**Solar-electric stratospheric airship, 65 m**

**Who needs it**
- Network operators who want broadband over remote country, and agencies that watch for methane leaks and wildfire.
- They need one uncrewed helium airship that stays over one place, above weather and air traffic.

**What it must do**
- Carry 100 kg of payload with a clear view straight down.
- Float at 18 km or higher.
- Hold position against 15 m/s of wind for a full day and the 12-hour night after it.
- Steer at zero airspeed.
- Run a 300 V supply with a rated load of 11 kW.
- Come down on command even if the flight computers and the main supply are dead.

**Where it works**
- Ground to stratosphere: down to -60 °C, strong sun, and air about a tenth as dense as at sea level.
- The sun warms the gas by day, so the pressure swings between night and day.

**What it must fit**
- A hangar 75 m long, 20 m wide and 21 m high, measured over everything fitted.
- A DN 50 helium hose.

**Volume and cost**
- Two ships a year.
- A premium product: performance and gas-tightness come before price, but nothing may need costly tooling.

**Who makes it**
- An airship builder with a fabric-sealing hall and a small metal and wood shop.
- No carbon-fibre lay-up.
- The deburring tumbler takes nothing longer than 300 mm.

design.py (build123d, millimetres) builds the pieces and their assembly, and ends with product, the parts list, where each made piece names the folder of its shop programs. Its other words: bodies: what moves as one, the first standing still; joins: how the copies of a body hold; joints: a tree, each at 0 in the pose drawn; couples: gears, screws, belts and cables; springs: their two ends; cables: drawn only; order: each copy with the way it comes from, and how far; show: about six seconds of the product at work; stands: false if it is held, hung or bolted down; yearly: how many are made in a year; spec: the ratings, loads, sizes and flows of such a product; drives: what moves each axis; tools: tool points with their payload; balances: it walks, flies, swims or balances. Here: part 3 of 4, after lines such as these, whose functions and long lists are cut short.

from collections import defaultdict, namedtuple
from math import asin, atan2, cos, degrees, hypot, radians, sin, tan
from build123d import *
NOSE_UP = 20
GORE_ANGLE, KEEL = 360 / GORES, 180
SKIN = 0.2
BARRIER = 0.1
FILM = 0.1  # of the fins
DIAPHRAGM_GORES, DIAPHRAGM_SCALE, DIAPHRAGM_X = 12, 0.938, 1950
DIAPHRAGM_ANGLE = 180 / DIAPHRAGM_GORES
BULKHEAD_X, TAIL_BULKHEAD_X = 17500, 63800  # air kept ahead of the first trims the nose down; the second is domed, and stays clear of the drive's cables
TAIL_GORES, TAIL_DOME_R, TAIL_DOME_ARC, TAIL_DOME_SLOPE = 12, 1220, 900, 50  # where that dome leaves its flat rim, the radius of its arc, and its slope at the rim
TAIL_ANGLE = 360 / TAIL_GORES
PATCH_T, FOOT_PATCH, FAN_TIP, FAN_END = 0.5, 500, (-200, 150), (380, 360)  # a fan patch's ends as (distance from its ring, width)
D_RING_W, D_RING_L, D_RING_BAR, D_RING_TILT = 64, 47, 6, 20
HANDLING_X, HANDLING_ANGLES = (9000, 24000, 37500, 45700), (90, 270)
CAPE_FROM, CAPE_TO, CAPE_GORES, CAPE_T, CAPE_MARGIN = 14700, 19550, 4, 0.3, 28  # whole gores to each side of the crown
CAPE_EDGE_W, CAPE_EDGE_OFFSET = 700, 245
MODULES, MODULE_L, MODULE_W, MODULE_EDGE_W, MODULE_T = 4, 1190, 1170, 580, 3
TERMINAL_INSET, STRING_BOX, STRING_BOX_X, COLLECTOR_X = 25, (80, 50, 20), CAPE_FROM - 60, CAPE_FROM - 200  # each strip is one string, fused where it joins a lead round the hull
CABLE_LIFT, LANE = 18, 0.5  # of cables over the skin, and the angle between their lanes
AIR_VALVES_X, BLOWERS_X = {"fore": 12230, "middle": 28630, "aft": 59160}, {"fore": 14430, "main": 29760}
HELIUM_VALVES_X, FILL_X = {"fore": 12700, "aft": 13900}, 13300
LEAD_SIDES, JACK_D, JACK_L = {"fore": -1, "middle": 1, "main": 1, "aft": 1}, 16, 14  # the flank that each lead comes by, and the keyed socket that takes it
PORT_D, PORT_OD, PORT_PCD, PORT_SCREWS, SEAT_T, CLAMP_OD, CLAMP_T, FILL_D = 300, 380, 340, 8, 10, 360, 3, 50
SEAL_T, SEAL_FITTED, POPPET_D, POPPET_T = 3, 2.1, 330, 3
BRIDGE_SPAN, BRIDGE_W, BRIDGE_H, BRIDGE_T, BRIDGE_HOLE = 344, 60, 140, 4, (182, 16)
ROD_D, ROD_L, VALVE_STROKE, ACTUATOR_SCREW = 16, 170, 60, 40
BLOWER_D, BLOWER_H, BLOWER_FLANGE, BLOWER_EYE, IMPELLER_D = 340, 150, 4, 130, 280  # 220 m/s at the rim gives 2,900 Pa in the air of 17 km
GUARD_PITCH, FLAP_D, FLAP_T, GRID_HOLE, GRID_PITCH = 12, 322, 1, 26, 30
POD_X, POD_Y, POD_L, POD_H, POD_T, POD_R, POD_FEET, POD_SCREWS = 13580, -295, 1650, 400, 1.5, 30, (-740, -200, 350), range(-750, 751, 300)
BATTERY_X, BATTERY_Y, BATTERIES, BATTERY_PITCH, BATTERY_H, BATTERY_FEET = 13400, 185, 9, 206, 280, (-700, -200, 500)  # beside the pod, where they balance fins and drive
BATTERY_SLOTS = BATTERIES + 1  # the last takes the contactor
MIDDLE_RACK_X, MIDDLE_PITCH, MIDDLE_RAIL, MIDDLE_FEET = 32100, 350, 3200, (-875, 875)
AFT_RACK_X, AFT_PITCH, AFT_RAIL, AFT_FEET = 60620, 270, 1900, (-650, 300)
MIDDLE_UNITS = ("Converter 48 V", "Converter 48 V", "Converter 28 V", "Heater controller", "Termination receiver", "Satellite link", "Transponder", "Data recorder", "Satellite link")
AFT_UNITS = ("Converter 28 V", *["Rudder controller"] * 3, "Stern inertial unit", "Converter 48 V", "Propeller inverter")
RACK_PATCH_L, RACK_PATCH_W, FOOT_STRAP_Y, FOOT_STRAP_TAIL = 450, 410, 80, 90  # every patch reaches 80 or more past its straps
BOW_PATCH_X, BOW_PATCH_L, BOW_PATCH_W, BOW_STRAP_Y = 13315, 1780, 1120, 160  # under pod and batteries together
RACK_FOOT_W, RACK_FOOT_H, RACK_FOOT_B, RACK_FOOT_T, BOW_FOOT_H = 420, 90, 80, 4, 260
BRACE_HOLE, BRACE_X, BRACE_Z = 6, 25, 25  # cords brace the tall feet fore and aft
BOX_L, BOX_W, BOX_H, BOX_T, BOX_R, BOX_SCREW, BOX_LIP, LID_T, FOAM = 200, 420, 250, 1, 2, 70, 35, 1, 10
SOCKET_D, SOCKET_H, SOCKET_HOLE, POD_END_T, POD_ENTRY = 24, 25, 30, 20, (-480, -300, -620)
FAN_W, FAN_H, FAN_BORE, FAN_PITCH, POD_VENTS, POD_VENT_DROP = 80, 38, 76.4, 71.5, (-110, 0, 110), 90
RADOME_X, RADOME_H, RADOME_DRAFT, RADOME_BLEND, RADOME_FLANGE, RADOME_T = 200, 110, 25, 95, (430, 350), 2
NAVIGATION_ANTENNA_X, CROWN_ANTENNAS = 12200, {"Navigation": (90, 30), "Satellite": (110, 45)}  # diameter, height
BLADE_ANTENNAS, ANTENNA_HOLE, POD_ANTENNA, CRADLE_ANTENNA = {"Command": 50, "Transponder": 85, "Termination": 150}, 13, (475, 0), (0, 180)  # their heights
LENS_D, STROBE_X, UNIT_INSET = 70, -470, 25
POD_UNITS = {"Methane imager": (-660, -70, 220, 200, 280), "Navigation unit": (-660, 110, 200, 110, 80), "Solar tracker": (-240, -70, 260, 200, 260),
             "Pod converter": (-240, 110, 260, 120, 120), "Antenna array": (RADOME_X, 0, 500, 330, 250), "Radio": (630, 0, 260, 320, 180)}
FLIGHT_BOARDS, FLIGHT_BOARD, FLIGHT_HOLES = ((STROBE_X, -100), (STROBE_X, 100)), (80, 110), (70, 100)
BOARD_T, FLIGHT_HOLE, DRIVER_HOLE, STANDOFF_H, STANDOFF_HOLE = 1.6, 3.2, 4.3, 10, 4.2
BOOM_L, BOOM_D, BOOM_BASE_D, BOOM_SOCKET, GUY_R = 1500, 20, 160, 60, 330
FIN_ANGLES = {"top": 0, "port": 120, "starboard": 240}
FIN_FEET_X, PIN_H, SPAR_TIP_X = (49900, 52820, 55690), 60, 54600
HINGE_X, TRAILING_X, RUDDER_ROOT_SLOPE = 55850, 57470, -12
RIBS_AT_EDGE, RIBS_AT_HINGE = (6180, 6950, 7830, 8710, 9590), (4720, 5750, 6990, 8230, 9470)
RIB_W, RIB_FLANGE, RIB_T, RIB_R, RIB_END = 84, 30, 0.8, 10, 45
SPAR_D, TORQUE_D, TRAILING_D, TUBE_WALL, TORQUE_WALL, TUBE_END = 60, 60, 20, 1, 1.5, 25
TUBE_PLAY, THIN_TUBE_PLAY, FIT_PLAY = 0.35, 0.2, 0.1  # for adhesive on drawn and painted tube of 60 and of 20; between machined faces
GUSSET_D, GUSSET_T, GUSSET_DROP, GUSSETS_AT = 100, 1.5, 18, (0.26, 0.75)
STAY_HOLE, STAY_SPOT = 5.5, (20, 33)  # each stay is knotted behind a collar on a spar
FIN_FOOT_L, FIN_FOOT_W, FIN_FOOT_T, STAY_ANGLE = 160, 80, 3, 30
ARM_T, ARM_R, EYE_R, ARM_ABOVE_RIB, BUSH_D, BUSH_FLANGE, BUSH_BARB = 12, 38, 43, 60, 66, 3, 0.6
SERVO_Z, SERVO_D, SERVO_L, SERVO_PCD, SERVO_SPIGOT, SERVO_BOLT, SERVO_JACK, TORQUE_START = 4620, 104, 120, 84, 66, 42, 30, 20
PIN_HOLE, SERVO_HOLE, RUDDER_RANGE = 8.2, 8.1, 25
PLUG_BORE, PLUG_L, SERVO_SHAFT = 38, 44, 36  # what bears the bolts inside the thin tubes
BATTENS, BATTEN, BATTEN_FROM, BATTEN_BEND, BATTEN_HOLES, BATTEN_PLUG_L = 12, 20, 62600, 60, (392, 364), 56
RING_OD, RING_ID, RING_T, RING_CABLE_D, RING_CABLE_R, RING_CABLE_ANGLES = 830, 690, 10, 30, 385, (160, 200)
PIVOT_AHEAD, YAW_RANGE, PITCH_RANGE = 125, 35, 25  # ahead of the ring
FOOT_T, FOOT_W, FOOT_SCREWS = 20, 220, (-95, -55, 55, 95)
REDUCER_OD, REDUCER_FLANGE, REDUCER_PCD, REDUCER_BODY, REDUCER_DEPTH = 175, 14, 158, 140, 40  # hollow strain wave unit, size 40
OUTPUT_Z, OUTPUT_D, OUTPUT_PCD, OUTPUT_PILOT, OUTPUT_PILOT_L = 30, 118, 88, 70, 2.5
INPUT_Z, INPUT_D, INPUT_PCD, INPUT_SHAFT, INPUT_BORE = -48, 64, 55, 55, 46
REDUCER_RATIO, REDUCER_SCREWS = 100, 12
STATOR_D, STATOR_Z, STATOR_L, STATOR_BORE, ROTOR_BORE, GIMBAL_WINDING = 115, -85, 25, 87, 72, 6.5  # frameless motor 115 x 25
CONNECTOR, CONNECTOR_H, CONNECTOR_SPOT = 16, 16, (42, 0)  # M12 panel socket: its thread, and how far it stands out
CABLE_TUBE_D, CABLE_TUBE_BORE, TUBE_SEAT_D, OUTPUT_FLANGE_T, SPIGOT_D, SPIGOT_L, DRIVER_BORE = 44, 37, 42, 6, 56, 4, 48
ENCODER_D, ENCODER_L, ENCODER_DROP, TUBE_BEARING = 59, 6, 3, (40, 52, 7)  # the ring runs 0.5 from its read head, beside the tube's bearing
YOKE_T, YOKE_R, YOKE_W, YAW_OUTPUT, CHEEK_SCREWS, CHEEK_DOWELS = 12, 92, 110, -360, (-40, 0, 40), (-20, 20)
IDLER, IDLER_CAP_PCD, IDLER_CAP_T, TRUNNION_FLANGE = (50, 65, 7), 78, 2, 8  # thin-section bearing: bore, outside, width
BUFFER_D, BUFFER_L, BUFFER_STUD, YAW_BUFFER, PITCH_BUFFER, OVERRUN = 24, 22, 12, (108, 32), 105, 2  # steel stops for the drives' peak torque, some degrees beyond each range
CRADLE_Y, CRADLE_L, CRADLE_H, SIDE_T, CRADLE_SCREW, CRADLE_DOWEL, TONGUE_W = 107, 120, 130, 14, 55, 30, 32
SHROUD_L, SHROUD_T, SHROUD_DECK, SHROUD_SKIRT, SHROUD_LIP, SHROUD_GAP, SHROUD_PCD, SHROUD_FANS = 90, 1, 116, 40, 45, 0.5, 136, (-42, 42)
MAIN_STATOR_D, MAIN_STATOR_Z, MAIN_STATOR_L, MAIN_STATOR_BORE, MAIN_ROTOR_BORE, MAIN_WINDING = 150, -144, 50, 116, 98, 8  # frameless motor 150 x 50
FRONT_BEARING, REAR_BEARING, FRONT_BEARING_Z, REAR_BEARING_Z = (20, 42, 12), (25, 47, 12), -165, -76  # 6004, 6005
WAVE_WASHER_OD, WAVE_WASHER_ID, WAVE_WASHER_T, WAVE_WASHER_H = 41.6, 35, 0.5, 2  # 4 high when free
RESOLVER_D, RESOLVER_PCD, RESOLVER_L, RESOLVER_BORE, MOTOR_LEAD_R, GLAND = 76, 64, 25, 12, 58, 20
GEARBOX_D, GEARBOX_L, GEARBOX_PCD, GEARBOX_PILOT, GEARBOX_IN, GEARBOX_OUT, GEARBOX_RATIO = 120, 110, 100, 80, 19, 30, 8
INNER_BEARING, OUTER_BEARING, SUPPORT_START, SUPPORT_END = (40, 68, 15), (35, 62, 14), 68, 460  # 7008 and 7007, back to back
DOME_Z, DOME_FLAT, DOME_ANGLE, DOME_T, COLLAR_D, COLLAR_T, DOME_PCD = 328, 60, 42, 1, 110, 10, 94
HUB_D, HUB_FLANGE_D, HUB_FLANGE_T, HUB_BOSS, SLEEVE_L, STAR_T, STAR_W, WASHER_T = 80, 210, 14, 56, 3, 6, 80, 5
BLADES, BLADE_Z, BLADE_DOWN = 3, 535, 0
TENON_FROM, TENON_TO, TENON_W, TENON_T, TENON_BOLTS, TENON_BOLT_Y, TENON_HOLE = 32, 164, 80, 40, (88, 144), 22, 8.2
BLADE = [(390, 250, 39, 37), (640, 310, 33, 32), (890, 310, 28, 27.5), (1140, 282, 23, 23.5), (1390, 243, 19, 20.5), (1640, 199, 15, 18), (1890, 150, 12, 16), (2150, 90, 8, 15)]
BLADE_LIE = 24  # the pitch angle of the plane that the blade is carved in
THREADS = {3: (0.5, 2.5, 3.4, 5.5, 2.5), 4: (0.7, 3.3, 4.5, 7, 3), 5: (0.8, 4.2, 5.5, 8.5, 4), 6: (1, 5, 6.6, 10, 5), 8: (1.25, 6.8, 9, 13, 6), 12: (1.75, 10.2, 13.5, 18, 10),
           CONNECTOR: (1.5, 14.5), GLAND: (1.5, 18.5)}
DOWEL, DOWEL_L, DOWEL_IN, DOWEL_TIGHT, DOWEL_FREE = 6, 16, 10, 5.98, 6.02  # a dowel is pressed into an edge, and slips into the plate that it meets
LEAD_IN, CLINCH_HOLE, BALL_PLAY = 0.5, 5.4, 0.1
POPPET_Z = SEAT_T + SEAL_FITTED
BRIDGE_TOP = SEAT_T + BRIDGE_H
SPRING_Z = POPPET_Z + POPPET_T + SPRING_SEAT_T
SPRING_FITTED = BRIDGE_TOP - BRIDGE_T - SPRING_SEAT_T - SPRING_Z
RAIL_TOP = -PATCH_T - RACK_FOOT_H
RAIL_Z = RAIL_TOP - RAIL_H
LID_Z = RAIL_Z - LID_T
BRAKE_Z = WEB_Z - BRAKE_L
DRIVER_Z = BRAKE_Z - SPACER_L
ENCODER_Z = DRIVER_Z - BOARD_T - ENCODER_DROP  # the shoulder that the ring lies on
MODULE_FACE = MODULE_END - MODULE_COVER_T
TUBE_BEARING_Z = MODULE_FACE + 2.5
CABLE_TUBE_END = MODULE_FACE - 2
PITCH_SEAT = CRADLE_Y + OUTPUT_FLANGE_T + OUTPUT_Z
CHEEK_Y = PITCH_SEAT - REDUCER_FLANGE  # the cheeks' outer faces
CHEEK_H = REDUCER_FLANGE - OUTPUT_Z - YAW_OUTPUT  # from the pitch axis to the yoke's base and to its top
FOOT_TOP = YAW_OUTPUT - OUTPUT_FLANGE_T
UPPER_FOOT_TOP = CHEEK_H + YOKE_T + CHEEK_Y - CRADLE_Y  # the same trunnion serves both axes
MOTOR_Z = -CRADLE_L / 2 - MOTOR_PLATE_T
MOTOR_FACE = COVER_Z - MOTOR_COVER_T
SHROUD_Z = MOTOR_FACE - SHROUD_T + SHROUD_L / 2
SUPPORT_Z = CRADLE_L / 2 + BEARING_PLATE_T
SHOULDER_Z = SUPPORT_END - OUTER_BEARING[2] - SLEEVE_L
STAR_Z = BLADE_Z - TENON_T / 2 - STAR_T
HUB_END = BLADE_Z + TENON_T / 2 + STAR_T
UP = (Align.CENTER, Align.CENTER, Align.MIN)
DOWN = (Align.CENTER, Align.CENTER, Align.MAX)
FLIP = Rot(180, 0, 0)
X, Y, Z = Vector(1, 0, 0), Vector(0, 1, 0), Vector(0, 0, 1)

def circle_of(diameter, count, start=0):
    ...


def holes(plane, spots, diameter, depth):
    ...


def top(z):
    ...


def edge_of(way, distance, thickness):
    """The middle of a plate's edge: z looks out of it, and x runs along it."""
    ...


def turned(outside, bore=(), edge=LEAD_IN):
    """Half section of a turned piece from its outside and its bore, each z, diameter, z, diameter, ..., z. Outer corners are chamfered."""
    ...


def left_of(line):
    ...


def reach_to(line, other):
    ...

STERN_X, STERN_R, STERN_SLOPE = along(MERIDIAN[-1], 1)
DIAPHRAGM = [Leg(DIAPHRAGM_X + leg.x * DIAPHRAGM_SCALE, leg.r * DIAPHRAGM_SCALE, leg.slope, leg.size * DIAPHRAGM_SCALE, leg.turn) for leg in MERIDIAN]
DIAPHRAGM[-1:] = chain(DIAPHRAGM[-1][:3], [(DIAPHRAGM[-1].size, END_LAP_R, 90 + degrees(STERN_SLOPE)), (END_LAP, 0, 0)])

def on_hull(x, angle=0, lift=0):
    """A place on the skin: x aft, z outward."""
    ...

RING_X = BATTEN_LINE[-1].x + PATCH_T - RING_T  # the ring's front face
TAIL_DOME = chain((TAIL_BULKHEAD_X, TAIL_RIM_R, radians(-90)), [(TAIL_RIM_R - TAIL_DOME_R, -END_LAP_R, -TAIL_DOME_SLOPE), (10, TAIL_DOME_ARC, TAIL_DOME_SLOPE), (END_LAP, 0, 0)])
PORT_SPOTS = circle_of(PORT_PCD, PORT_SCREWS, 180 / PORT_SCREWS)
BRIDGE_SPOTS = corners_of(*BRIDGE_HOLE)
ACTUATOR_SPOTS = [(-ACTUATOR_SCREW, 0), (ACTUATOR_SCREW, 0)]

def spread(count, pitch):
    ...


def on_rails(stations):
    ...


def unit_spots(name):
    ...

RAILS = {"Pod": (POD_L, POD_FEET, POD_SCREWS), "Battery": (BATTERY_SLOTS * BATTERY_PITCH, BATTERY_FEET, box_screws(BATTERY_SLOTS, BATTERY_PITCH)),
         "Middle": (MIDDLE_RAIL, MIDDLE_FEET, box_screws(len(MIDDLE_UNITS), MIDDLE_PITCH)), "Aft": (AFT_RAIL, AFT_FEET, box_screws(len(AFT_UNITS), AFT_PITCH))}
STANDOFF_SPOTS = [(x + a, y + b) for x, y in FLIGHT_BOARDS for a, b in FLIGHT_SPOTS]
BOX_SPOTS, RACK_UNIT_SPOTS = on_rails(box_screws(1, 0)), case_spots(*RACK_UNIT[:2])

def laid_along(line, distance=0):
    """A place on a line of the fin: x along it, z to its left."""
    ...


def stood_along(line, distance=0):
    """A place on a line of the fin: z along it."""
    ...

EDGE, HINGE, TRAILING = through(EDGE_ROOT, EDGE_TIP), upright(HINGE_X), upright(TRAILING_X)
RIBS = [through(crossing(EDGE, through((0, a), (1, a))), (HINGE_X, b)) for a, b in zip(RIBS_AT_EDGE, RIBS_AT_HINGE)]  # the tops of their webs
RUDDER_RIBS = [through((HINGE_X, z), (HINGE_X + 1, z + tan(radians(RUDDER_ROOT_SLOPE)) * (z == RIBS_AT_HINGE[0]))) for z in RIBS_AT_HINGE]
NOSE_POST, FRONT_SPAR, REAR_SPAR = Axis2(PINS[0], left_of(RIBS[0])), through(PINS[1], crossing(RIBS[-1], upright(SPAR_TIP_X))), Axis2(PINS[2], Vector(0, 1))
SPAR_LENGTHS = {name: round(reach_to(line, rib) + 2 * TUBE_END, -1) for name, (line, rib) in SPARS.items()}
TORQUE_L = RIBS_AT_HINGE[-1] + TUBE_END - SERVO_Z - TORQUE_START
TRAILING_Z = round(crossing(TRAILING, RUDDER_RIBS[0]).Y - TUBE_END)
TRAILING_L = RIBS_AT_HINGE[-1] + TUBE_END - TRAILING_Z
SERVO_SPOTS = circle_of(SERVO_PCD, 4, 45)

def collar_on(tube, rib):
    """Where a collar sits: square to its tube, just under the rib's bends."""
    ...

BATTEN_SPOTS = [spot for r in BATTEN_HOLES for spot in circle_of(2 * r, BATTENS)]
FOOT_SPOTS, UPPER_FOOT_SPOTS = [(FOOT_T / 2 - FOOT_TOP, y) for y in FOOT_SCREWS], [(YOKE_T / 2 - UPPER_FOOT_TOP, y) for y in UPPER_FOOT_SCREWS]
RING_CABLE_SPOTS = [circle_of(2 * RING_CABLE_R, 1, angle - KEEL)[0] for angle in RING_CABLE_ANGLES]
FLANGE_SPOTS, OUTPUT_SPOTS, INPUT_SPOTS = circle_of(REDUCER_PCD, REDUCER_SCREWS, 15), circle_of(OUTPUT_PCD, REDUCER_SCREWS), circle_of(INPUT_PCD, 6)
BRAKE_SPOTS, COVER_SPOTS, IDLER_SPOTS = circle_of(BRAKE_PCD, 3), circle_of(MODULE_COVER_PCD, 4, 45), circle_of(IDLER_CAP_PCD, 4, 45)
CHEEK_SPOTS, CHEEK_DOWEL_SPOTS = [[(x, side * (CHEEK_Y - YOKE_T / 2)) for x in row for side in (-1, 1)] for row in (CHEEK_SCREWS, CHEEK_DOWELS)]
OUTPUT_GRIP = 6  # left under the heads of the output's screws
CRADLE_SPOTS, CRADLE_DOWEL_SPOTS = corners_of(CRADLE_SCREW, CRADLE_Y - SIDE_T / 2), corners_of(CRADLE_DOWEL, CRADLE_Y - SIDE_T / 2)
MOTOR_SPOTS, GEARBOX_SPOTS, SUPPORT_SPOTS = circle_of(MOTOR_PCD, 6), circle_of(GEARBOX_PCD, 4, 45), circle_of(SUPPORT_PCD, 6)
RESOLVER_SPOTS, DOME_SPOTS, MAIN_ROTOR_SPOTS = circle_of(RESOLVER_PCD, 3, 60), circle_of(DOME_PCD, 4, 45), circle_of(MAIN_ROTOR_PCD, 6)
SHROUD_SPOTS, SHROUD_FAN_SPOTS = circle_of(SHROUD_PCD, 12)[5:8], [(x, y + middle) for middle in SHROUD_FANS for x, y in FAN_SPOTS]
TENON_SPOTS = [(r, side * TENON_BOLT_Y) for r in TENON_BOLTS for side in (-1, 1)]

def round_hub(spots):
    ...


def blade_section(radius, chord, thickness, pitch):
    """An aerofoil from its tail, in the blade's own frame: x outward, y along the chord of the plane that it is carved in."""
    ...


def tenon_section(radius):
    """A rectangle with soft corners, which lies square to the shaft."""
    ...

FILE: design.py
def make_blade():
    with BuildPart() as blade:
        root, sections = Face(tenon_section(TENON_TO)), [Face(blade_section(*row)) for row in BLADE]
        loft(sections)
        loft([root, sections[0]])
        extrude(root, amount=TENON_TO - TENON_FROM, dir=(-1, 0, 0))
        holes(Rot(-BLADE_LIE, 0, 0) * Pos(0, 0, TENON_T / 2 + 1), TENON_SPOTS, TENON_HOLE, TENON_T + 2)
    return blade.part


# ======== Standard parts

def make_screw(thread, length):
    """Socket cap screw, ISO 4762."""
    head, key = THREADS[thread][3:]
    with BuildPart() as screw:
        Cylinder(thread / 2, length, align=DOWN)
        Cylinder(head / 2, thread, align=UP)
        with BuildSketch(top(thread)):
            RegularPolygon(key / 2, 6, major_radius=False)
        extrude(amount=-0.55 * thread, mode=Mode.SUBTRACT)
    return screw.part


def make_lock_nut(thread):
    """Nylon-insert nut, ISO 7040."""
    flats, steel, height = {8: (13, 6.8, 9.2)}[thread]
    with BuildPart() as nut:
        with BuildSketch():
            RegularPolygon(flats / 2, 6, major_radius=False)
        extrude(amount=steel)
        Cylinder(0.45 * flats, height, align=UP)
        Hole(thread / 2)
    return nut.part


def make_ring(bearing, outer):
    """One ring of a bearing. The balls are drawn with the outer one, as a ridge that runs in the inner one's groove."""
    bore, outside, width = bearing
    split_d, groove_d = bore + 0.32 * (outside - bore), bore + 0.2 * (outside - bore)
    play = BALL_PLAY if outer else 0
    race = (0, split_d + play, (width + play) / 3, groove_d + play, (2 * width - play) / 3, split_d + play, width)
    with BuildPart() as ring:
        revolve(turned((0, outside, width), race) if outer else turned(race, (0, bore, width)))
    return ring.part


GROMMETS = {"Lid": (SOCKET_HOLE, 24, LID_T), "Ring": (RING_CABLE_D, 24, RING_T)}


def make_grommet(hole, bore, panel):
    """The panel lies above z = 0; the tapered nose is pushed down through it."""
    r = hole / 2
    with BuildPart() as grommet:
        with BuildSketch(Plane.XZ):
            Polygon((bore / 2, -2), (r - LEAD_IN, -2), (r + 0.8, 0), (r, 0), (r, panel), (r + 3, panel), (r + 3, panel + 2), (bore / 2, panel + 2), align=None)
        revolve()
    return grommet.part


def make_gland():
    """Cable gland M20 x 1.5 with its thread below z = 0."""
    with BuildPart() as gland:
        with BuildSketch():
            RegularPolygon(12.5, 6, major_radius=False)
        extrude(amount=18)
        revolve(turned((-8, GLAND, 6.5, 24, 27)))
        Hole(6.5)
    return gland.part


def make_connector():
    """Panel socket M12, A-coded, with its thread M16 x 1.5 below z = 0."""
    with BuildPart() as socket:
        with BuildSketch():
            RegularPolygon(9.5, 6, major_radius=False)
        extrude(amount=4)
        revolve(turned((-9, CONNECTOR, 2, 12, CONNECTOR_H)))
    return socket.part


def make_dowel():
    """ISO 2338."""
    with BuildPart() as dowel:
        revolve(turned((0, DOWEL, DOWEL_L), edge=DOWEL / 10))
    return dowel.part


def make_clinch_nut():
    with BuildPart() as nut:
        revolve(turned((-0.9, CLINCH_HOLE, 0, 7.9, 2), (-0.9, 4, 2), edge=0))
    return nut.part


def make_wave_washer():
    """Three waves, at its working height."""
    wave = (WAVE_WASHER_H - WAVE_WASHER_T) / 2
    rims = [Edge.make_spline([(*spot, wave + wave * cos(radians(30 * k))) for k, spot in enumerate(circle_of(diameter, 36))], periodic=True) for diameter in (WAVE_WASHER_ID, WAVE_WASHER_OD)]
    with BuildPart() as washer:
        extrude(Face.make_surface_from_curves(*rims), amount=WAVE_WASHER_T, dir=Z)
    return washer.part


def make_standoff():
    with BuildPart() as standoff:
        Cylinder(STANDOFF_HOLE / 2, STANDOFF_H, align=UP)
        Hole(1.5)
    return standoff.part


# ======== Where each copy goes, what holds it, and the order of assembly

PIVOT = Pos(RING_X - PIVOT_AHEAD, 0, 0)
DRIVE = PIVOT * Rot(0, 90, 0)
BLADE_PLACES = [Pos(0, 0, BLADE_Z) * Rot(0, 0, BLADE_DOWN + 360 * k / BLADES) * Rot(BLADE_LIE, 0, 0) for k in range(BLADES)]
TILTED = Rot(0, NOSE_UP, 0) * Pos(-STERN_X / 2, 0, 0)
SHIP = Pos(0, 0, -(TILTED * DRIVE * BLADE_PLACES[0] * blade_section(*BLADE[-1])).bounding_box().min.Z) * TILTED  # the lowest blade tip is z = 0
PLACES, BODIES, JOINS, ORDER = defaultdict(list), defaultdict(list, hull=[]), [], []
JOINTS, DRIVES, COUPLES, SPRINGS, CABLES, SCREWS = [], [], [], [], [], set()


class Site:
    """A frame on the ship, the body that it belongs to, and the steps that are taken there."""

    def __init__(self, frame=Pos(), body="hull", steps=ORDER, group=None):
        self.frame, self.body, self.steps, self.group = frame, body, steps, group

    def at(self, place=Pos(), body=None):
        return Site(self.frame * place, body or self.body, self.steps, self.group)

    def aside(self, group):
        """The same frame on a bench of its own."""
        return Site(self.frame, self.body, [], group)

    def point(self, *at):
        return [round(v, 3) for v in (SHIP * self.frame * Pos(*at)).position]

    def way(self, way):
        return [round(v, 9) for v in (SHIP * self.frame * Pos(way.normalized())).position - (SHIP * self.frame).position]

    def copy(self, piece, place=Pos(), body=None):
        PLACES[piece].append(SHIP * self.frame * place)
        BODIES[body or self.body].append(f"{piece}-{len(PLACES[piece])}")
        return f"{piece}-{len(PLACES[piece])}"

    def step(self, copies, way, travel):
        self.steps.append({"put": copies} | ({"from": self.way(way), "travel": travel} if self.steps else {}))
        return copies

    def put(self, piece, place=Pos(), way=Z, travel=100, body=None, **joins):
        """One copy, with the copies that it is joined to by kind of join."""
        name, = self.step([self.copy(piece, place, body)], way, travel)
        join(name, **joins)
        return name

    def bring(self, bench, way, travel):
        self.steps.append({"group": bench.group, "steps": bench.steps[:]})
        self.steps.append({"put": ["@" + bench.group]} | ({"from": self.way(way), "travel": travel} if len(self.steps) > 1 else {}))

    def screws(self, thread, length, z, spots, way=1):
        """Screws whose heads bear at z, driven from above or from below."""
        SCREWS.add((thread, length))
        self.step([self.copy(f"Screw M{thread}x{length}", Pos(x, y, z) * Rot(90 - 90 * way, 0, 0)) for x, y in spots], Z * way, length + 5)

    def nuts(self, thread, z, spots):
        self.step([self.copy(f"Lock nut M{thread}", Pos(x, y, z) * FLIP) for x, y in spots], -Z, 25)

    def joint(self, name, moves, kind="hinge", span=None, axis=Z):
        JOINTS.append({"name": name, "type": kind, "on": self.body, "moves": moves, "at": self.point(0, 0, 0), "axis": self.way(axis)} | ({"range": span} if span else {}))


# "sew" is stitching on a strap, a heat-sealed lap on a cap and lacing under the cape; "glue" on a tape is a heat seal
# "glue" on a shaft, ring or stator is retaining compound, and every screw without a lock nut is set with thread locker
def join(name, **joins):
    JOINS.extend([name, other, kind] for kind, others in joins.items() for other in ([others] if isinstance(others, str) else others))


def drive(joint, by, rated, peak, speed, brake=True):
    DRIVES.append({"joint": joint, "by": by, "rated": rated, "peak": peak, "speed": speed, "brake": brake})


def cable(diameter, *points, finish="black rubber"):
    """points: (site, place) or (site, place, direction) each. Without a direction it runs smoothly on."""
    spots = [Vector(site.point(*at)) for site, at, *_ in points]
    legs = [(b - a).normalized() for a, b in zip(spots, spots[1:])]
    ways = [site.way(Vector(*way)) if way else tuple((a + b).normalized()) for (site, _, *way), a, b in zip(points, legs[:1] + legs, legs + legs[-1:])]
    CABLES.append({"d": diameter, "finish": finish, "through": [[point[0].body, list(spot), [round(v, 4) for v in way]] for point, spot, way in zip(points, spots, ways)]})


SHIP_SITE = Site()
ACROSS, ABEAM = Rot(0, 90, 0), Location(Plane.YZ)
CORD = "grey plastic"
GORE = {}  # by its angle
CRADLE_ANTENNAS = {"Transponder": "Transponder antenna", "Termination receiver": "Termination antenna"}


def on_port(x, angle, side):
    """A place on keel or crown, with +y toward the flank that its lead comes by."""
    return on_hull(x, angle) * Rot(0, 0, 90 + 90 * (side if angle else -side))


def fit_port(site, gore, clamp="Port clamp"):
    site.put("Port seat", glue=gore)
    inside = -SKIN - CLAMP_T
    clamp = site.put(clamp, Pos(0, 0, inside), -Z)
    site.screws(4, 8, inside, PORT_SPOTS, -1)
    return clamp


def fit_valve(site, gore, name, actuator, spring):
    fit_port(site, gore)
    bench, poppet, crown = site.aside(name), f"{name} poppet", BRIDGE_TOP - BRIDGE_T
    bridge = bench.put("Valve bridge", Pos(0, 0, SEAT_T) * FLIP)
    case, rod = bench.step([bench.copy(f"{actuator} case", Pos(0, 0, BRIDGE_TOP)), bench.copy(f"{actuator} rod", Pos(0, 0, POPPET_Z + POPPET_T), poppet)], Z, ROD_L)
    bench.screws(5, 12, crown, ACTUATOR_SPOTS, -1)
    bench.put("Spring seat", Pos(0, 0, crown) * FLIP, -Z, ROD_L, glue=bridge)
    spring = bench.put(spring, Pos(0, 0, SPRING_Z), -Z, ROD_L)
    moving = bench.at(body=poppet)
    cup = moving.put("Spring seat", Pos(0, 0, POPPET_Z + POPPET_T), -Z)
    disc = moving.put("Poppet", Pos(0, 0, POPPET_Z), -Z, glue=[cup, rod])  # the bond also seals its screw hole
    moving.screws(6, 12, POPPET_Z, [(0, 0)], -1)
    moving.put("Poppet seal", Pos(0, 0, POPPET_Z - SEAL_T), -Z, glue=disc)
    site.bring(bench, Z, 100)
    site.screws(5, 12, SEAT_T + BRIDGE_T, BRIDGE_SPOTS)
    site.joint(name, poppet, "slide", [0, VALVE_STROKE])
    drive(name, [case, rod], 500, 650, 15, brake=False)
    SPRINGS.append({"copy": spring, "from": ["hull", site.point(0, 0, SPRING_Z + SPRING_FITTED)], "to": [poppet, site.point(0, 0, SPRING_Z)]})


def fit_blower(site, gore, name):
    grid = fit_port(site, gore, "Flap grid")
    site.put("Check flap", Pos(0, 0, -SKIN - CLAMP_T - FLAP_T), -Z, glue=grid)
    unit = site.step([site.copy("Blower case", Pos(0, 0, SEAT_T)), site.copy("Blower impeller", Pos(0, 0, SEAT_T), f"{name} impeller")], Z, 100)
    site.screws(5, 12, SEAT_T + BLOWER_FLANGE, BRIDGE_SPOTS)
    site.joint(name, f"{name} impeller")
    drive(name, unit, 0.6, 1.2, 90000, brake=False)


def fit_gore(angle):
    """The keel and the crown gore get their ports on the table."""
    site = SHIP_SITE.at(Rot(angle, 0, 0))
    if angle % KEEL:
        GORE[angle] = site.put("Gore", travel=1500)
        return
    bench = SHIP_SITE.aside("keel" if angle else "crown")
    gore = GORE[angle] = bench.at(Rot(angle, 0, 0)).put("Keel gore" if angle else "Crown gore")
    if angle:
        for name, x in AIR_VALVES_X.items():
            fit_valve(bench.at(on_port(x, KEEL, LEAD_SIDES[name])), gore, f"{name} air valve", "Valve actuator", "Valve spring")
        for name, x in BLOWERS_X.items():
            fit_blower(bench.at(on_port(x, KEEL, LEAD_SIDES[name])), gore, f"{name} blower")
    else:
        for name, x in HELIUM_VALVES_X.items():
            fit_valve(bench.at(on_port(x, 0, LEAD_SIDES[name])), gore, f"{name} helium valve", "Helium actuator", "Helium valve spring")
        bench.at(on_hull(FILL_X)).put("Fill coupling", glue=gore)
    site.bring(bench, Z, 1500)

def fit_diaphragm():
    """Sealed together on the table with both bulkheads, then laid into the lower half of the hull."""
    bench, gores, tapes = SHIP_SITE.aside("diaphragm"), [], []
    for k in range(DIAPHRAGM_GORES):
        if k:
            tapes.append(bench.at(Rot(90 - k * DIAPHRAGM_ANGLE, 0, 0)).put("Diaphragm tape", way=Y, travel=1500, glue=gores[-1]))
        gores.append(bench.at(Rot(90 - (k + 0.5) * DIAPHRAGM_ANGLE, 0, 0)).put("Diaphragm gore", travel=1500, glue=tapes[-1:]))
    caps = [bench.put("Diaphragm nose", Pos(DIAPHRAGM[0].x - BARRIER, 0, 0) * ABEAM, -X, sew=gores), bench.put("Diaphragm tail", Pos(DIAPHRAGM[-1].x, 0, 0) * ABEAM, X, sew=gores)]
    inner = bench.put("Inner skirt tape", travel=9000, glue=[gores[0], gores[-1], *caps])
    skirt = bench.put("Diaphragm skirt", Pos(0, 0, -BARRIER), -Z, glue=inner)
    outer = bench.put("Outer skirt tape", travel=9000, glue=skirt)
    wall = bench.put("Ballonet bulkhead", Pos(BULKHEAD_X, 0, 0) * ABEAM, -Z, 9000)
    ballonet = bench.put("Ballonet tape", Pos(BULKHEAD_X + BARRIER, 0, 0) * ABEAM, -Z, 9000, glue=[wall, skirt, *gores, *tapes])
    table = bench.aside("tail bulkhead")
    tail = table.put("Tail bulkhead", Pos(TAIL_DOME[-1].x + SKIN, 0, 0) * ACROSS)
    dome = [table.put("Tail gore", Rot(k * TAIL_ANGLE, 0, 0), -X, 500, sew=tail) for k in range(TAIL_GORES)]
    for k in range(TAIL_GORES):
        table.put("Tail gore tape", Rot((k - 0.5) * TAIL_ANGLE, 0, 0), -X, 500, glue=[dome[k - 1], dome[k]])
    rim = table.at(Pos(TAIL_BULKHEAD_X, 0, 0) * ACROSS)
    tail_tapes = rim.put("Front tail tape", FLIP, -Z, glue=dome), rim.put("Rear tail tape", Pos(0, 0, SKIN), travel=500, glue=dome)
    bench.bring(table, X, 500)
    join(outer, glue=[tail, *dome[TAIL_GORES // 4::TAIL_GORES // 2]])
    SHIP_SITE.bring(bench, Z, 9000)
    return outer, ballonet, *tail_tapes


def fit_hull():
    """From the keel up both sides. Each seam tape is bonded to the free edge, and the next gore is laid on it."""
    tapes, step = {}, round(GORE_ANGLE)
    fit_gore(KEEL)
    for rise in range(step, KEEL + 1, step):
        for side in (-1, 1):
            seam = KEEL + side * (rise - step / 2)
            tapes[seam] = SHIP_SITE.at(Rot(seam, 0, 0)).put("Seam tape", way=Y * -side, travel=1500)
        for angle in sorted({KEEL - rise, (KEEL + rise) % 360}):
            fit_gore(angle)
        if rise == 90:
            equator_tape, ballonet_tape, *tail_tapes = fit_diaphragm()
            join(ballonet_tape, glue=[*GORE.values(), *tapes.values()])
    for seam, tape in sorted(tapes.items()):
        gores = [GORE[(seam + side * step / 2) % 360] for side in (-1, 1)]
        join(tape, glue=gores)
        SHIP_SITE.at(Rot(seam, 0, 0)).put("Cover tape", travel=1500, glue=gores)
    for tape in tail_tapes:
        join(tape, glue=[*GORE.values(), *tapes.values()])
    join(equator_tape, glue=[GORE[90], GORE[270]])
    return SHIP_SITE.put("Nose cap", Pos(-2 * SKIN, 0, 0) * ACROSS, -X, sew=list(GORE.values()), glue=equator_tape)


def fit_boom(cap):
    site = SHIP_SITE.at(Pos(-2 * SKIN, 0, 0) * Rot(0, -90, 0))
    boom = site.put("Boom", Pos(0, 0, 4), glue=site.put("Boom base", glue=cap))
    site.put("Air probe", Pos(0, 0, 4 + BOOM_L), glue=boom)
    for x, y in circle_of(2 * GUY_R, 3):
        cable(2, (site, (x, y, 0)), (site, (x * BOOM_D / 2 / GUY_R, y * BOOM_D / 2 / GUY_R, BOOM_L)), finish=CORD)
    return site


def fit_anchor(x, angle, side):
    """A ring in a webbing loop, on a patch that fans out round the hull away from its load. Gives the ring's frame."""
    site = SHIP_SITE.at(on_hull(x, angle % 360) * Rot(0, 0, -90 * side) * Pos(-(FAN_TIP[0] + FAN_END[0]) / 2, 0, 0))
    patch, eye = site.put("Fan patch", glue=GORE[angle % 360]), site.at(Pos(0, 0, PATCH_T + D_RING_BAR / 2) * Rot(0, D_RING_TILT, 0))
    ring, strap = eye.put("Anchor ring"), site.copy("Anchor strap", Pos(0, 0, PATCH_T))
    site.steps.append({"put": [strap], "in_place": "threaded"})
    join(strap, sew=patch, linked=ring)
    return eye


def fit_cape():
    pitch, off_centre = (CAPE_TO - CAPE_FROM) / MODULES, Pos(0, -CAPE_EDGE_OFFSET, 0)
    for k in range(-CAPE_GORES - 1, CAPE_GORES + 2):
        angle, edge = k * GORE_ANGLE % 360, abs(k) > CAPE_GORES
        shift = Pos(0, CAPE_EDGE_OFFSET * (1 if k > 0 else -1), 0) if edge else Pos()
        leads = shift if edge else off_centre  # the line of a string's terminals
        strip = SHIP_SITE.at(Rot(angle, 0, 0)).put("Cape edge" if edge else "Cape strip", shift, travel=300, sew=GORE[angle])
        string = [SHIP_SITE.at(on_hull((CAPE_FROM + CAPE_TO) / 2 + x, angle, CAPE_T) * leads) for x in spread(MODULES, pitch)]
        for module in string:
            module.put("Narrow solar module" if edge else "Solar module", leads.inverse() * shift, glue=strip)
        terminal = Vector(MODULE_L / 2 - TERMINAL_INSET, 0, MODULE_T)
        box, wall = SHIP_SITE.at(on_hull(STRING_BOX_X, angle) * off_centre), Vector(STRING_BOX[0] / 2, 0, STRING_BOX[2] / 2)
        box.put("String box", glue=GORE[angle])
        cable(4, (SHIP_SITE.at(on_hull(COLLECTOR_X, angle) * off_centre), (0, 0, CABLE_LIFT)), (box, (-wall.X, 0, wall.Z), X))
        for start, module in zip([(box, wall, X), *[(module, terminal, X + Z / 2) for module in string]], string):
            cable(4, start, (module, terminal - X * 2 * terminal.X, X - Z / 2))


def build_rack(site, rack, foot, strap_y, drop=0):
    """Rails, feet and straps on the bench; gives it and each foot's straps. drop: by how much its feet are taller."""
    bench, feet = site.aside(f"{rack.lower()} rack"), RAILS[rack][1]
    bench.step([bench.copy(f"{rack} rail", Pos(*spot, RAIL_Z)) for spot in on_rails([0])], Z, 100)
    bench.step([bench.copy(foot, Pos(at, 0, RAIL_TOP) * FLIP) for at in feet], Z, 100)
    bench.screws(5, 12, RAIL_TOP + RACK_FOOT_T, on_rails(feet))
    return bench, [bench.step([bench.copy("Foot strap", Pos(at, side * strap_y, drop - PATCH_T) * FLIP) for side in (-1, 1)], -Z, drop + 130) for at in feet]


def fit_rack(rack, x):
    """Sewn to its patches on the bench, and bonded to the keel by them."""
    site = SHIP_SITE.at(on_hull(x, KEEL) * FLIP)
    bench, straps = build_rack(site, rack, "Rack foot", FOOT_STRAP_Y)
    for at, pair in zip(RAILS[rack][1], straps):
        bench.put("Rack patch", Pos(at, 0, -PATCH_T), sew=pair, glue=GORE[KEEL])
    site.bring(bench, -Z, 100)
    return site


def fit_bow_racks(*racks):
    """The heavy racks share one patch, nearly as wide as the keel gore."""
    keel, drop, sites = SHIP_SITE.at(on_hull(BOW_PATCH_X, KEEL) * FLIP), BOW_FOOT_H - RACK_FOOT_H, []
    table = keel.aside("bow racks")
    patch = table.put("Bow patch", Pos(0, 0, -PATCH_T), glue=GORE[KEEL])
    for rack, x, y in racks:
        site, (fore, middle, aft) = SHIP_SITE.at(on_hull(x, KEEL) * FLIP * Pos(0, y, -drop)), RAILS[rack][1]
        bench, straps = build_rack(site, rack, "Bow foot", BOW_STRAP_Y, drop)
        table.bring(bench, -Z, 100)
        join(patch, sew=sum(straps, []))
        for way, end in ((-1, fore), (1, aft)):
            for leg in (2 - RACK_FOOT_W / 2 + RACK_FOOT_T, RACK_FOOT_W / 2 - RACK_FOOT_T - 2):
                cable(3, (site, (middle + way * BRACE_X, leg, RAIL_TOP + BOW_FOOT_H - BRACE_Z)), (site, (end - way * BRACE_X, leg, RAIL_TOP + BRACE_Z)), finish=CORD)
        sites.append(site)
    keel.bring(table, -Z, drop + 100)
    return sites


def fit_battery(site):
    bench, floor, up = site.aside(f"battery {len(PLACES['Battery cradle']) + 1}"), LID_Z - BATTERY_H + BOX_T, BATTERY_H + 10
    cradle = bench.put("Battery cradle", Pos(0, 0, LID_Z))
    bench.put("Lower foam", Pos(0, 0, floor), travel=up, glue=cradle)
    bench.put("Battery module", Pos(0, 0, floor + FOAM), travel=up)
    foam = bench.put("Upper foam", Pos(0, 0, LID_Z) * Rot(0, 0, 90) * FLIP, travel=up)
    bench.put("Battery lid", Pos(0, 0, LID_Z), glue=foam)
    site.bring(bench, -Z, up)
    site.screws(5, 10, LID_Z - BOX_T, BOX_SPOTS, -1)


def fit_unit(site, unit):
    bench, under = site.aside(f"cradle {len(PLACES['Unit cradle']) + 1}"), RAIL_Z - BOX_H
    cradle = bench.put("Unit cradle", Pos(0, 0, RAIL_Z))
    bench.put(unit, Pos(0, 0, under + BOX_T), travel=BOX_H)
    bench.screws(5, 8, under, RACK_UNIT_SPOTS, -1)
    if unit in CRADLE_ANTENNAS:
        bench.put(CRADLE_ANTENNAS[unit], Pos(*CRADLE_ANTENNA, under) * FLIP, -Z, glue=cradle)
    site.bring(bench, -Z, 100)
    site.screws(5, 8, RAIL_Z - BOX_T, BOX_SPOTS, -1)


def fit_pod(site):
    bench, skin = site.aside("pod"), LID_Z - POD_H
    shell, up = bench.put("Pod shell", Pos(0, 0, LID_Z)), POD_H + 10
    for standoff in bench.step([bench.copy("Standoff", Pos(x, y, skin)) for x, y in STANDOFF_SPOTS], -Z, 30):
        join(standoff, press=shell)
    bench.step([bench.copy("Flight board", Pos(x, y, skin + STANDOFF_H)) for x, y in FLIGHT_BOARDS], Z, up)
    bench.screws(3, 6, skin + STANDOFF_H + BOARD_T, STANDOFF_SPOTS)
    for name, (x, y, *_) in POD_UNITS.items():
        bench.put(name, Pos(x, y, skin + POD_T), travel=up)
        bench.screws(5, 10, skin, unit_spots(name), -1)
    for side in (-1, 1):
        end = bench.put("Pod end", Pos(side * (POD_L - POD_END_T) / 2 - POD_END_T / 2, 0, LID_Z) * ABEAM, travel=up, glue=shell)
        bench.put("Pod lining", Pos(0, side * (BOX_W / 2 - POD_T), LID_Z - (POD_H - POD_T - POD_R) / 2) * Rot(90 * side, 0, 0), travel=up, glue=shell)
    for y in POD_VENTS:  # they draw air through the pod from its front end
        bench.put("Fan", Pos(POD_L / 2 - POD_END_T, y, LID_Z - POD_VENT_DROP) * Rot(0, -90, 0), travel=up, glue=end)
    bench.put("Command antenna", Pos(*POD_ANTENNA, skin) * FLIP, -Z, glue=shell)
    bench.put("Radome", Pos(RADOME_X, 0, skin) * FLIP, -Z, glue=shell)
    bench.put("Strobe", Pos(STROBE_X, 0, skin) * FLIP, -Z, glue=shell)
    bench.put("Pod lid", Pos(0, 0, LID_Z))
    bench.step([bench.copy("Lid grommet", Pos(x, 0, LID_Z)) for x in POD_ENTRY], Z, 20)
    site.bring(bench, -Z, 100)
    site.screws(5, 10, LID_Z - POD_T, on_rails(POD_SCREWS), -1)


def in_plane(way):
    return Vector(way.X, 0, way.Y)


def skin_place(rib):
    return Pos(rib.at.X, FILM / 2, rib.at.Y) * Rot(90, 0, 0)


def fit_gussets(site, rib, line, distance):
    """One on each flange of a rib."""
    for side in (-1, 1):
        site.at(laid_along(line, distance) * Pos(0, side * RIB_W / 2, -GUSSET_DROP) * Rot(-90 * side, 0, 0)).put("Gusset", glue=rib)


def fit_rib(bench, piece, line, tubes, travel, glue):
    """Its collars are bonded in on the table; then it is threaded on from the tip. Gives the rib and its collars."""
    table = bench.aside(f"{piece.lower()} with collars {len(PLACES[piece]) + 1}")
    rib = table.put(piece, laid_along(line), glue=glue)
    collars = [table.put("Rib collar", collar_on(tube, line), -Z, glue=rib) for tube in tubes]
    bench.bring(table, Z, travel)
    return rib, collars


def fit_rudder(fin, name):
    """Its frame is pushed in between the hinge arms, and the torque tube goes down through all."""
    site = fin.at(body=name)
    bench, ribs, skins, collars = site.aside(f"{name} frame"), [], [], []
    trailing = bench.put("Trailing tube", Pos(TRAILING_X, 0, TRAILING_Z))
    for k, line in enumerate(RUDDER_RIBS):
        rib, collar = fit_rib(bench, "Rudder rib" if k else "Rudder root rib", line, [HINGE], TRAILING_L + 100, [trailing, *skins[-1:]])
        ribs.append(rib)
        collars += collar
        if k < len(RUDDER_RIBS) - 1:
            skins.append(bench.put("Rudder skin" if k else "Rudder root skin", skin_place(line), Y, glue=ribs[-1]))
    for rib, line in zip(ribs[1:-1], RUDDER_RIBS[1:]):
        fit_gussets(bench, rib, line, reach_to(line, TRAILING) - GUSSET_D / 2)
    site.bring(bench, X, 300)
    shaft = site.at(Pos(HINGE_X, 0, SERVO_Z + TORQUE_START)).aside(f"{name} shaft")
    shaft.put("Torque sleeve", way=-Z, glue=shaft.put("Torque tube", glue=collars))
    site.bring(shaft, Z, TORQUE_L + 100)
    across = site.at(Pos(HINGE_X, 0, SERVO_Z + SERVO_BOLT) * Rot(90, 0, 0))
    across.screws(8, 80, TORQUE_D / 2, [(0, 0)])
    across.nuts(8, -TORQUE_D / 2, [(0, 0)])
    fin.at(Pos(HINGE_X, 0, SERVO_Z)).joint(name, name, span=[-RUDDER_RANGE, RUDDER_RANGE])


def fit_fin(name, angle):
    """Ribs and arms are threaded on the rear spar from the tip, with the skins between them; the front spar follows."""
    site, rudder = SHIP_SITE.at(Rot(angle, 0, 0)), f"{name} rudder"
    bench, down = site.aside(f"{name} fin"), SPAR_LENGTHS["Rear spar"] + 100
    rear = bench.put("Rear spar", stood_along(REAR_SPAR, -TUBE_END))
    bench.put("Servo bracket", Pos(HINGE_X, 0, SERVO_Z), -Z, 200, glue=rear)
    servo = bench.step([bench.copy("Rudder servo case", Pos(HINGE_X, 0, SERVO_Z)), bench.copy("Rudder servo output", Pos(HINGE_X, 0, SERVO_Z), rudder)], -Z, 100)
    bench.at(Pos(HINGE_X, 0, 0)).screws(5, 20, SERVO_Z + ARM_T, SERVO_SPOTS)
    drive(rudder, servo, 150, 250, 10)
    ribs, skins, collars = [], [], []
    for k, line in enumerate(RIBS):
        rib, row = fit_rib(bench, f"Fin rib {k + 1}", line, (REAR_SPAR, FRONT_SPAR, NOSE_POST)[:2 if k else 3], down, skins[-2:])
        join(row[0], glue=rear)
        ribs.append(rib)
        collars.append(row)
        if k == len(RIBS) - 1:
            break
        if k:
            place = Pos(HINGE_X, 0, RIBS_AT_HINGE[k] + ARM_ABOVE_RIB)
            bench.put("Hinge bush", place, snap=bench.put("Hinge arm", place, Z, down, glue=rear))
        skins += [bench.put(f"{field} skin {k + 1}", skin_place(line), Y, glue=ribs[-1]) for field in ("Front", "Middle")]
    front = bench.put("Front spar", stood_along(FRONT_SPAR, -TUBE_END), in_plane(FRONT_SPAR.way), down, glue=[row[1] for row in collars])
    post = bench.put("Nose post", stood_along(NOSE_POST, -TUBE_END), -in_plane(NOSE_POST.way), 200, glue=collars[0][2])
    for spar, line in ((post, NOSE_POST), (front, FRONT_SPAR), (rear, REAR_SPAR)):
        bench.at(stood_along(line, -PLUG_L / 2)).put("Spar plug", way=-Z, glue=spar)
    bench.put("Leading edge", laid_along(EDGE), in_plane(left_of(EDGE)), 400, glue=ribs)
    for rib, line in zip(ribs[1:-1], RIBS[1:]):
        for part in GUSSETS_AT:
            fit_gussets(bench, rib, line, part * reach_to(line, REAR_SPAR))
    fit_rudder(bench, rudder)
    feet = [SHIP_SITE.at(on_hull(x, angle)) for x in FIN_FEET_X]
    for foot in feet:
        patch = foot.put("Foot patch", glue=GORE[angle])
        for turn in (0, 180):
            half = foot.at(Rot(0, 0, turn) * Pos(0, SPAR_D / 2, PATCH_T))
            half.put("Fin foot", glue=patch)
            half.put("Fin strap", Pos(0, FIN_FOOT_W / 2, 0), sew=patch)
    site.bring(bench, Z, 500)
    for foot in feet:
        pin = foot.at(Pos(0, 0, PATCH_T + PIN_H) * Rot(90, 0, 0))
        pin.screws(8, 80, SPAR_D / 2 + FIN_FOOT_T, [(0, 0)])
        pin.nuts(8, -SPAR_D / 2 - FIN_FOOT_T, [(0, 0)])
    for x, spar, low_side in zip(FIN_FEET_X[1:], (FRONT_SPAR, REAR_SPAR), (1, -1)):
        for side in (-1, 1):
            ring = fit_anchor(x, angle - side * STAY_ANGLE, -side)
            for line in RIBS[1:-1]:
                cable(3, (site.at(collar_on(spar, line)), (low_side * STAY_SPOT[0], side * STAY_SPOT[1], 0)), (ring, (-D_RING_L - D_RING_BAR / 2, 0, 0)), finish=CORD)


def fit_module(site, name, output_body):
    """A gimbal module on its bench, with its housing on the yoke."""
    bench, rotor = site.at(body="yoke").aside(f"{name} module"), f"{name} rotor"
    housing = bench.put("Module housing")
    stator = bench.put("Gimbal motor stator", Pos(0, 0, STATOR_Z), travel=120, glue=housing)
    gear = bench.aside(f"{name} reducer")
    *_, output, wave = gear.step([gear.copy("Reducer housing"), gear.copy("Reducer output", body=output_body), gear.copy("Reducer input", body=rotor)], Z, 100)
    turning = gear.at(body=rotor)
    sleeve = turning.put("Rotor sleeve", way=-Z)
    turning.screws(4, 8, INPUT_Z - 4, INPUT_SPOTS, -1)
    turning.put("Rotor key", way=X, travel=20)
    magnets = turning.put("Gimbal motor rotor", Pos(0, 0, STATOR_Z), -Z, press=sleeve)
    bench.bring(gear, Z, 150)
    bench.step([bench.copy("Brake body", Pos(0, 0, BRAKE_Z)), bench.copy("Brake disc", Pos(0, 0, BRAKE_Z), rotor)], -Z, 80)
    bench.step([bench.copy("Spacer", Pos(x, y, DRIVER_Z)) for x, y in BRAKE_SPOTS], -Z, 50)
    board = bench.put("Driver board", Pos(0, 0, DRIVER_Z) * FLIP, -Z)
    bench.screws(4, 40, DRIVER_Z - BOARD_T, BRAKE_SPOTS, -1)
    bench.put("Encoder reader", Pos(0, 0, DRIVER_Z - BOARD_T) * FLIP, -Z, solder=board)
    out = bench.at(body=output_body)
    stalk = out.aside(f"{name} cable tube")
    tube = stalk.put("Cable tube")
    stalk.put("Output flange", Pos(0, 0, OUTPUT_Z), glue=tube)
    out.bring(stalk, Z, OUTPUT_Z - CABLE_TUBE_END + 10)
    out.put("Encoder ring", Pos(0, 0, ENCODER_Z - ENCODER_L), -Z, glue=tube)
    bench.put("Module cover", way=-Z, glue=bearing_rings(bench, "Tube bearing", Pos(0, 0, TUBE_BEARING_Z), -Z, 30, output_body, tube))
    bench.screws(3, 10, MODULE_FACE, COVER_SPOTS, -1)
    bench.put("Module connector", Pos(*CONNECTOR_SPOT, MODULE_FACE) * FLIP, -Z, 20)
    bench.joint(rotor, rotor)
    COUPLES.append({"follows": rotor, "drive": name, "ratio": -REDUCER_RATIO, "between": [wave, output], "unit": True})
    drive(name, [stator, magnets], 265, 430, 10)
    return bench


def bearing_rings(site, name, place, way, travel, inner_body, on_shaft, in_bore=None):
    """Both rings go in together, filled with low-temperature grease; the inner one is pressed on its shaft."""
    outer, inner = site.step([site.copy(f"{name} outer ring", place), site.copy(f"{name} inner ring", place, inner_body)], way, travel)
    join(inner, press=on_shaft)
    join(outer, glue=in_bore or [])
    return outer


def fit_motor(site):
    """Gearbox and motor on the two faces of their plate."""
    bench = site.aside("motor")
    bench.put("Motor plate", Pos(0, 0, -CRADLE_L / 2) * FLIP)
    _, sun, carrier = bench.step([bench.copy("Gearbox case"), bench.copy("Gearbox input", body="motor rotor"), bench.copy("Gearbox output", body="propeller")], Z, 50)
    bench.screws(6, 30, MOTOR_Z - 2, GEARBOX_SPOTS, -1)
    rotor = bench.aside("motor rotor")
    shaft = rotor.put("Motor shaft", body="motor rotor")
    magnets = rotor.put("Main motor rotor", Pos(0, 0, MAIN_STATOR_Z), -Z, 120, "motor rotor")
    rotor.at(body="motor rotor").screws(4, 12, MAIN_STATOR_Z - 2, MAIN_ROTOR_SPOTS, -1)
    bearing_rings(rotor, "Rear motor bearing", Pos(0, 0, REAR_BEARING_Z), Z, 60, "motor rotor", shaft)
    bearing_rings(rotor, "Front motor bearing", Pos(0, 0, FRONT_BEARING_Z), -Z, 60, "motor rotor", shaft)
    rotor.put("Motor key", way=X, travel=20, body="motor rotor")
    bench.bring(rotor, -Z, 80)
    frame = bench.aside("motor frame")
    stator = frame.put("Main motor stator", Pos(0, 0, MAIN_STATOR_Z), press=frame.put("Motor housing"))
    bench.bring(frame, -Z, 150)
    bench.screws(4, 25, -CRADLE_L / 2, MOTOR_SPOTS)
    bench.put("Wave washer", Pos(0, 0, FRONT_BEARING_Z - WAVE_WASHER_H), -Z)
    bench.put("Motor cover", way=-Z)
    bench.screws(4, 16, MOTOR_FACE, MOTOR_SPOTS, -1)
    bench.put("Cable gland", Pos(MOTOR_LEAD_R, 0, MOTOR_FACE) * FLIP, -Z, 20)
    join(bench.step([bench.copy("Resolver stator", Pos(0, 0, MOTOR_FACE)), bench.copy("Resolver rotor", Pos(0, 0, MOTOR_FACE), "motor rotor")], -Z, 50)[1], glue=shaft)
    bench.screws(4, 12, MOTOR_FACE - 4, RESOLVER_SPOTS, -1)
    site.joint("propeller", "propeller", axis=-Z)
    site.joint("motor rotor", "motor rotor", axis=-Z)
    COUPLES.append({"follows": "motor rotor", "drive": "propeller", "ratio": GEARBOX_RATIO, "between": [sun, carrier], "unit": True})
    drive("propeller", [stator, magnets], 135, 260, 3600, brake=False)
    return bench


def fit_shroud(site):
    bench = site.at(Pos(-SHROUD_DECK - SHROUD_T, 0, SHROUD_Z) * ACROSS).aside("motor shroud")
    shroud = bench.put("Motor shroud")
    for nut in bench.step([bench.copy("Clinch nut", Pos(*spot, SHROUD_T)) for spot in SHROUD_FAN_SPOTS], Z, 20):
        join(nut, press=shroud)
    bench.step([bench.copy("Fan", Pos(0, y, 0) * FLIP) for y in SHROUD_FANS], -Z, 50)
    bench.screws(4, 45, -FAN_H, SHROUD_FAN_SPOTS, -1)
    site.bring(bench, -Z, 2 * SHROUD_L)
    site.screws(4, 8, MOTOR_FACE - SHROUD_T, SHROUD_SPOTS, -1)


def fit_shaft(site):
    """The propeller shaft in its bearings, on their plate."""
    bench = site.aside("propeller shaft")
    support = bench.put("Bearing support")
    bench.put("Bearing plate", Pos(0, 0, CRADLE_L / 2), -Z)
    bench.screws(6, 20, SUPPORT_Z + 8, SUPPORT_SPOTS)
    turning = bench.aside("shaft")
    shaft = turning.put("Propeller shaft", body="propeller")
    bearing_rings(turning, "Inner shaft bearing", Pos(0, 0, SUPPORT_START), Z, HUB_END, "propeller", shaft, support)
    turning.put("Preload sleeve", Pos(0, 0, SHOULDER_Z), travel=130, body="propeller")
    turning.put("Shaft key", way=X, travel=20, body="propeller")
    bench.bring(turning, -Z, HUB_END)
    bearing_rings(bench, "Outer shaft bearing", Pos(0, 0, SUPPORT_END - OUTER_BEARING[2]), Z, 130, "propeller", shaft, support)
    return bench, support


def fit_propeller(site, support):
    site.put("Dome collar", Pos(0, 0, DOME_Z - COLLAR_T), travel=260, glue=support)
    site.put("Dome", Pos(0, 0, DOME_Z) * FLIP, travel=330)
    site.screws(4, 10, DOME_Z + DOME_T, DOME_SPOTS)
    site = site.at(body="propeller")
    site.put("Preload sleeve", Pos(0, 0, SUPPORT_END), travel=120)
    site.put("Hub key", way=X, travel=20)
    site.put("Hub", travel=130)
    site.put("Hub star", Pos(0, 0, STAR_Z))
    site.step([site.copy("Blade", place) for place in BLADE_PLACES], Z, 200)
    site.put("Hub star", Pos(0, 0, HUB_END - STAR_T))
    site.screws(8, 65, HUB_END, round_hub(TENON_SPOTS))
    site.nuts(8, STAR_Z, round_hub(TENON_SPOTS[2:]))
    site.put("Hub washer", Pos(0, 0, HUB_END))
    site.screws(12, 30, HUB_END + WASHER_T, [(0, 0)])


SIDES = {side: Location(Plane((0, 0, 0), x_dir=(-side, 0, 0), z_dir=(0, side, 0))) for side in (-1, 1)}  # z looks out of the gimbal
YAW_MODULE, PITCH_MODULE = PIVOT * Pos(0, 0, YAW_OUTPUT + OUTPUT_Z) * FLIP, PIVOT * Pos(0, PITCH_SEAT, 0) * Rot(90, 0, 0)


def fit_dowels(bench, plate, edges, dowels):
    for edge in edges:
        site = bench.at(Location(edge))
        for dowel in site.step([site.copy("Dowel", Pos(at, 0, -DOWEL_IN)) for at in dowels], Z, 20):
            join(dowel, press=plate)


def build_cheek(site, piece):
    bench = site.at(Pos(0, 0, CHEEK_Y - YOKE_T)).aside(piece.lower())
    fit_dowels(bench, bench.put(piece), [edge_of(way, CHEEK_H, YOKE_T) for way in (Y, -Y)], CHEEK_DOWELS)
    return bench


def build_cradle_side(site, name):
    bench = site.at(Pos(0, 0, CRADLE_Y - SIDE_T), "nacelle").aside(name)
    fit_dowels(bench, bench.put("Cradle side"), [edge_of(way, CRADLE_L / 2, SIDE_T) for way in (X, -X)], (-CRADLE_DOWEL, CRADLE_DOWEL))
    bench.put("Buffer", Pos(0, PITCH_BUFFER, SIDE_T), travel=30)
    return bench


def fit_trunnion(bench, z):
    trunnion = bench.put("Trunnion", Pos(0, 0, z))
    bench.screws(6, 12, z - OUTPUT_GRIP, OUTPUT_SPOTS[::2], -1)
    return trunnion


def fit_idler(site, z, body, trunnion):
    """A trunnion's bearing and its cap, in the face at z."""
    bearing_rings(site, "Idler bearing", Pos(0, 0, z - IDLER[2]), Z, 30, body, trunnion)
    site.put("Idler cap", Pos(0, 0, z))
    site.screws(4, 10, z + IDLER_CAP_T, IDLER_SPOTS)


def fit_gimbal():
    """From the pitch module outward to both feet."""
    bench = SHIP_SITE.aside("gimbal")
    pitch, yaw, yoke, fixed = bench.at(PITCH_MODULE, "yoke"), bench.at(YAW_MODULE, "yoke"), bench.at(PIVOT, "yoke"), bench.at(PIVOT)
    nacelle, driven, idler = bench.at(DRIVE, "nacelle"), yoke.at(SIDES[1]), yoke.at(SIDES[-1])
    yoke.joint("pitch", "nacelle")
    JOINTS[-1] |= {"axis": pitch.way(Z), "range": [-PITCH_RANGE, PITCH_RANGE]}
    JOINTS.insert(-1, JOINTS[-1] | {"name": "yaw", "on": "hull", "moves": "yoke", "axis": yoke.way(Z), "range": [-YAW_RANGE, YAW_RANGE]})
    pitch.bring(fit_module(pitch, "pitch", "nacelle"), -Z, 100)
    driven.bring(build_cheek(driven, "Drive cheek"), -Z, 100)
    pitch.screws(6, 35, REDUCER_FLANGE + YOKE_T, FLANGE_SPOTS)
    driven.bring(build_cradle_side(driven, "driven side"), -Z, 100)
    pitch.at(body="nacelle").screws(6, 20, OUTPUT_Z + OUTPUT_FLANGE_T + OUTPUT_GRIP, OUTPUT_SPOTS)
    nacelle.bring(fit_motor(nacelle), -Z, 250)
    side = build_cradle_side(idler, "idler side")
    trunnion = fit_trunnion(side, SIDE_T)
    nacelle.bring(side, Z, 200)
    nacelle.screws(6, 25, MOTOR_Z, CRADLE_SPOTS, -1)
    fit_shroud(nacelle)
    shaft, support = fit_shaft(nacelle)
    nacelle.bring(shaft, Z, 100)
    nacelle.screws(6, 25, SUPPORT_Z, CRADLE_SPOTS)
    idler.bring(build_cheek(idler, "Idler cheek"), Z, 100)
    fit_idler(idler, CHEEK_Y, "nacelle", trunnion)
    base = yoke.aside("yoke base")
    base.bring(fit_module(yaw, "yaw", "hull"), Z, 100)
    base.put("Yoke base", Pos(0, 0, -CHEEK_H - YOKE_T), -Z)
    base.screws(6, 35, -CHEEK_H - YOKE_T, FLANGE_SPOTS, -1)
    yoke.bring(base, -Z, 250)
    yoke.screws(6, 25, -CHEEK_H - YOKE_T, CHEEK_SPOTS, -1)
    bridge = yoke.at(Pos(0, 0, CHEEK_H)).aside("yoke top")
    bridge.put("Yoke top")
    trunnion = fit_trunnion(bridge, YOKE_T)
    yoke.bring(bridge, Z, 100)
    yoke.screws(6, 25, CHEEK_H + YOKE_T, CHEEK_SPOTS)
    fixed.put("Upper foot", Pos(0, 0, UPPER_FOOT_TOP - YOKE_T))
    fit_idler(fixed, UPPER_FOOT_TOP, "yoke", trunnion)
    foot = fixed.aside("gimbal foot")
    foot.put("Gimbal foot", Pos(0, 0, FOOT_TOP - FOOT_T))
    foot.step([foot.copy("Buffer", Pos(YAW_BUFFER[0], side * YAW_BUFFER[1], FOOT_TOP)) for side in (-1, 1)], Z, 30)
    fixed.bring(foot, -Z, 100)
    fixed.screws(6, 20, FOOT_TOP - OUTPUT_GRIP, OUTPUT_SPOTS, -1)
    return bench, support


def fit_stern():
    """Ring, battens and gimbal are built aside and pushed over the hull's tail."""
    bench = SHIP_SITE.aside("stern")
    ring = bench.at(Pos(RING_X, 0, 0) * ACROSS)
    ring.put("Stern ring")
    ring.step([ring.copy("Ring grommet", Pos(*spot)) for spot in RING_CABLE_SPOTS], Z, 30)
    for angle in range(0, 360, 360 // BATTENS):
        strap = SHIP_SITE.at(Rot(angle, 0, 0)).put("Stern strap", travel=300, glue=GORE[angle])
        batten = bench.at(Rot(angle, 0, 0)).put("Batten", way=X, glue=strap)
        end = Pos(RING_X + RING_T + BATTEN - TUBE_WALL - THIN_TUBE_PLAY / 2, 0, RING_ID / 2) * Rot(0, -90, 0)
        bench.at(Rot(angle, 0, 0)).put("Batten plug", end, -Z, glue=batten)
    ring.screws(5, 30, RING_T + BATTEN, BATTEN_SPOTS)
    gimbal, support = fit_gimbal()
    ring.bring(gimbal, -Z, 3000)
    ring.screws(8, 25, RING_T, FOOT_SPOTS)
    ring.screws(6, 25, RING_T, UPPER_FOOT_SPOTS)
    SHIP_SITE.bring(bench, X, 3200)
    fit_propeller(SHIP_SITE.at(DRIVE, "nacelle"), support)


BOOM = fit_boom(fit_hull())
for x in HANDLING_X:
    for angle in HANDLING_ANGLES:
        fit_anchor(x, angle, 1 if angle > KEEL else -1)
fit_cape()
for name, angle in FIN_ANGLES.items():
    fit_fin(name, angle)
fit_stern()
POD, BATTERY_RACK = fit_bow_racks(("Pod", POD_X, POD_Y), ("Battery", BATTERY_X, BATTERY_Y))

MIDDLE_RACK, AFT_RACK = fit_rack("Middle", MIDDLE_RACK_X), fit_rack("Aft", AFT_RACK_X)
*CELLS, CONTACTOR = [BATTERY_RACK.at(Pos(x, 0, 0)) for x in spread(BATTERY_SLOTS, BATTERY_PITCH)]
MIDDLE, AFT = [[rack.at(Pos(x, 0, 0)) for x in spread(len(units), pitch)] for rack, units, pitch in ((MIDDLE_RACK, MIDDLE_UNITS, MIDDLE_PITCH), (AFT_RACK, AFT_UNITS, AFT_PITCH))]
for cell in CELLS:
    fit_battery(cell)
for place, unit in zip([CONTACTOR, *MIDDLE, *AFT], ("Contactor unit", *MIDDLE_UNITS, *AFT_UNITS)):
    fit_unit(place, unit)
fit_pod(POD)
SATELLITE_LINKS = [place for place, unit in zip(MIDDLE, MIDDLE_UNITS) if unit == "Satellite link"]
for name, x in (("Navigation", NAVIGATION_ANTENNA_X), *[("Satellite", place.frame.position.X) for place in SATELLITE_LINKS]):
    SHIP_SITE.at(on_port(x, 0, 1)).put(f"{name} antenna", glue=GORE[0])
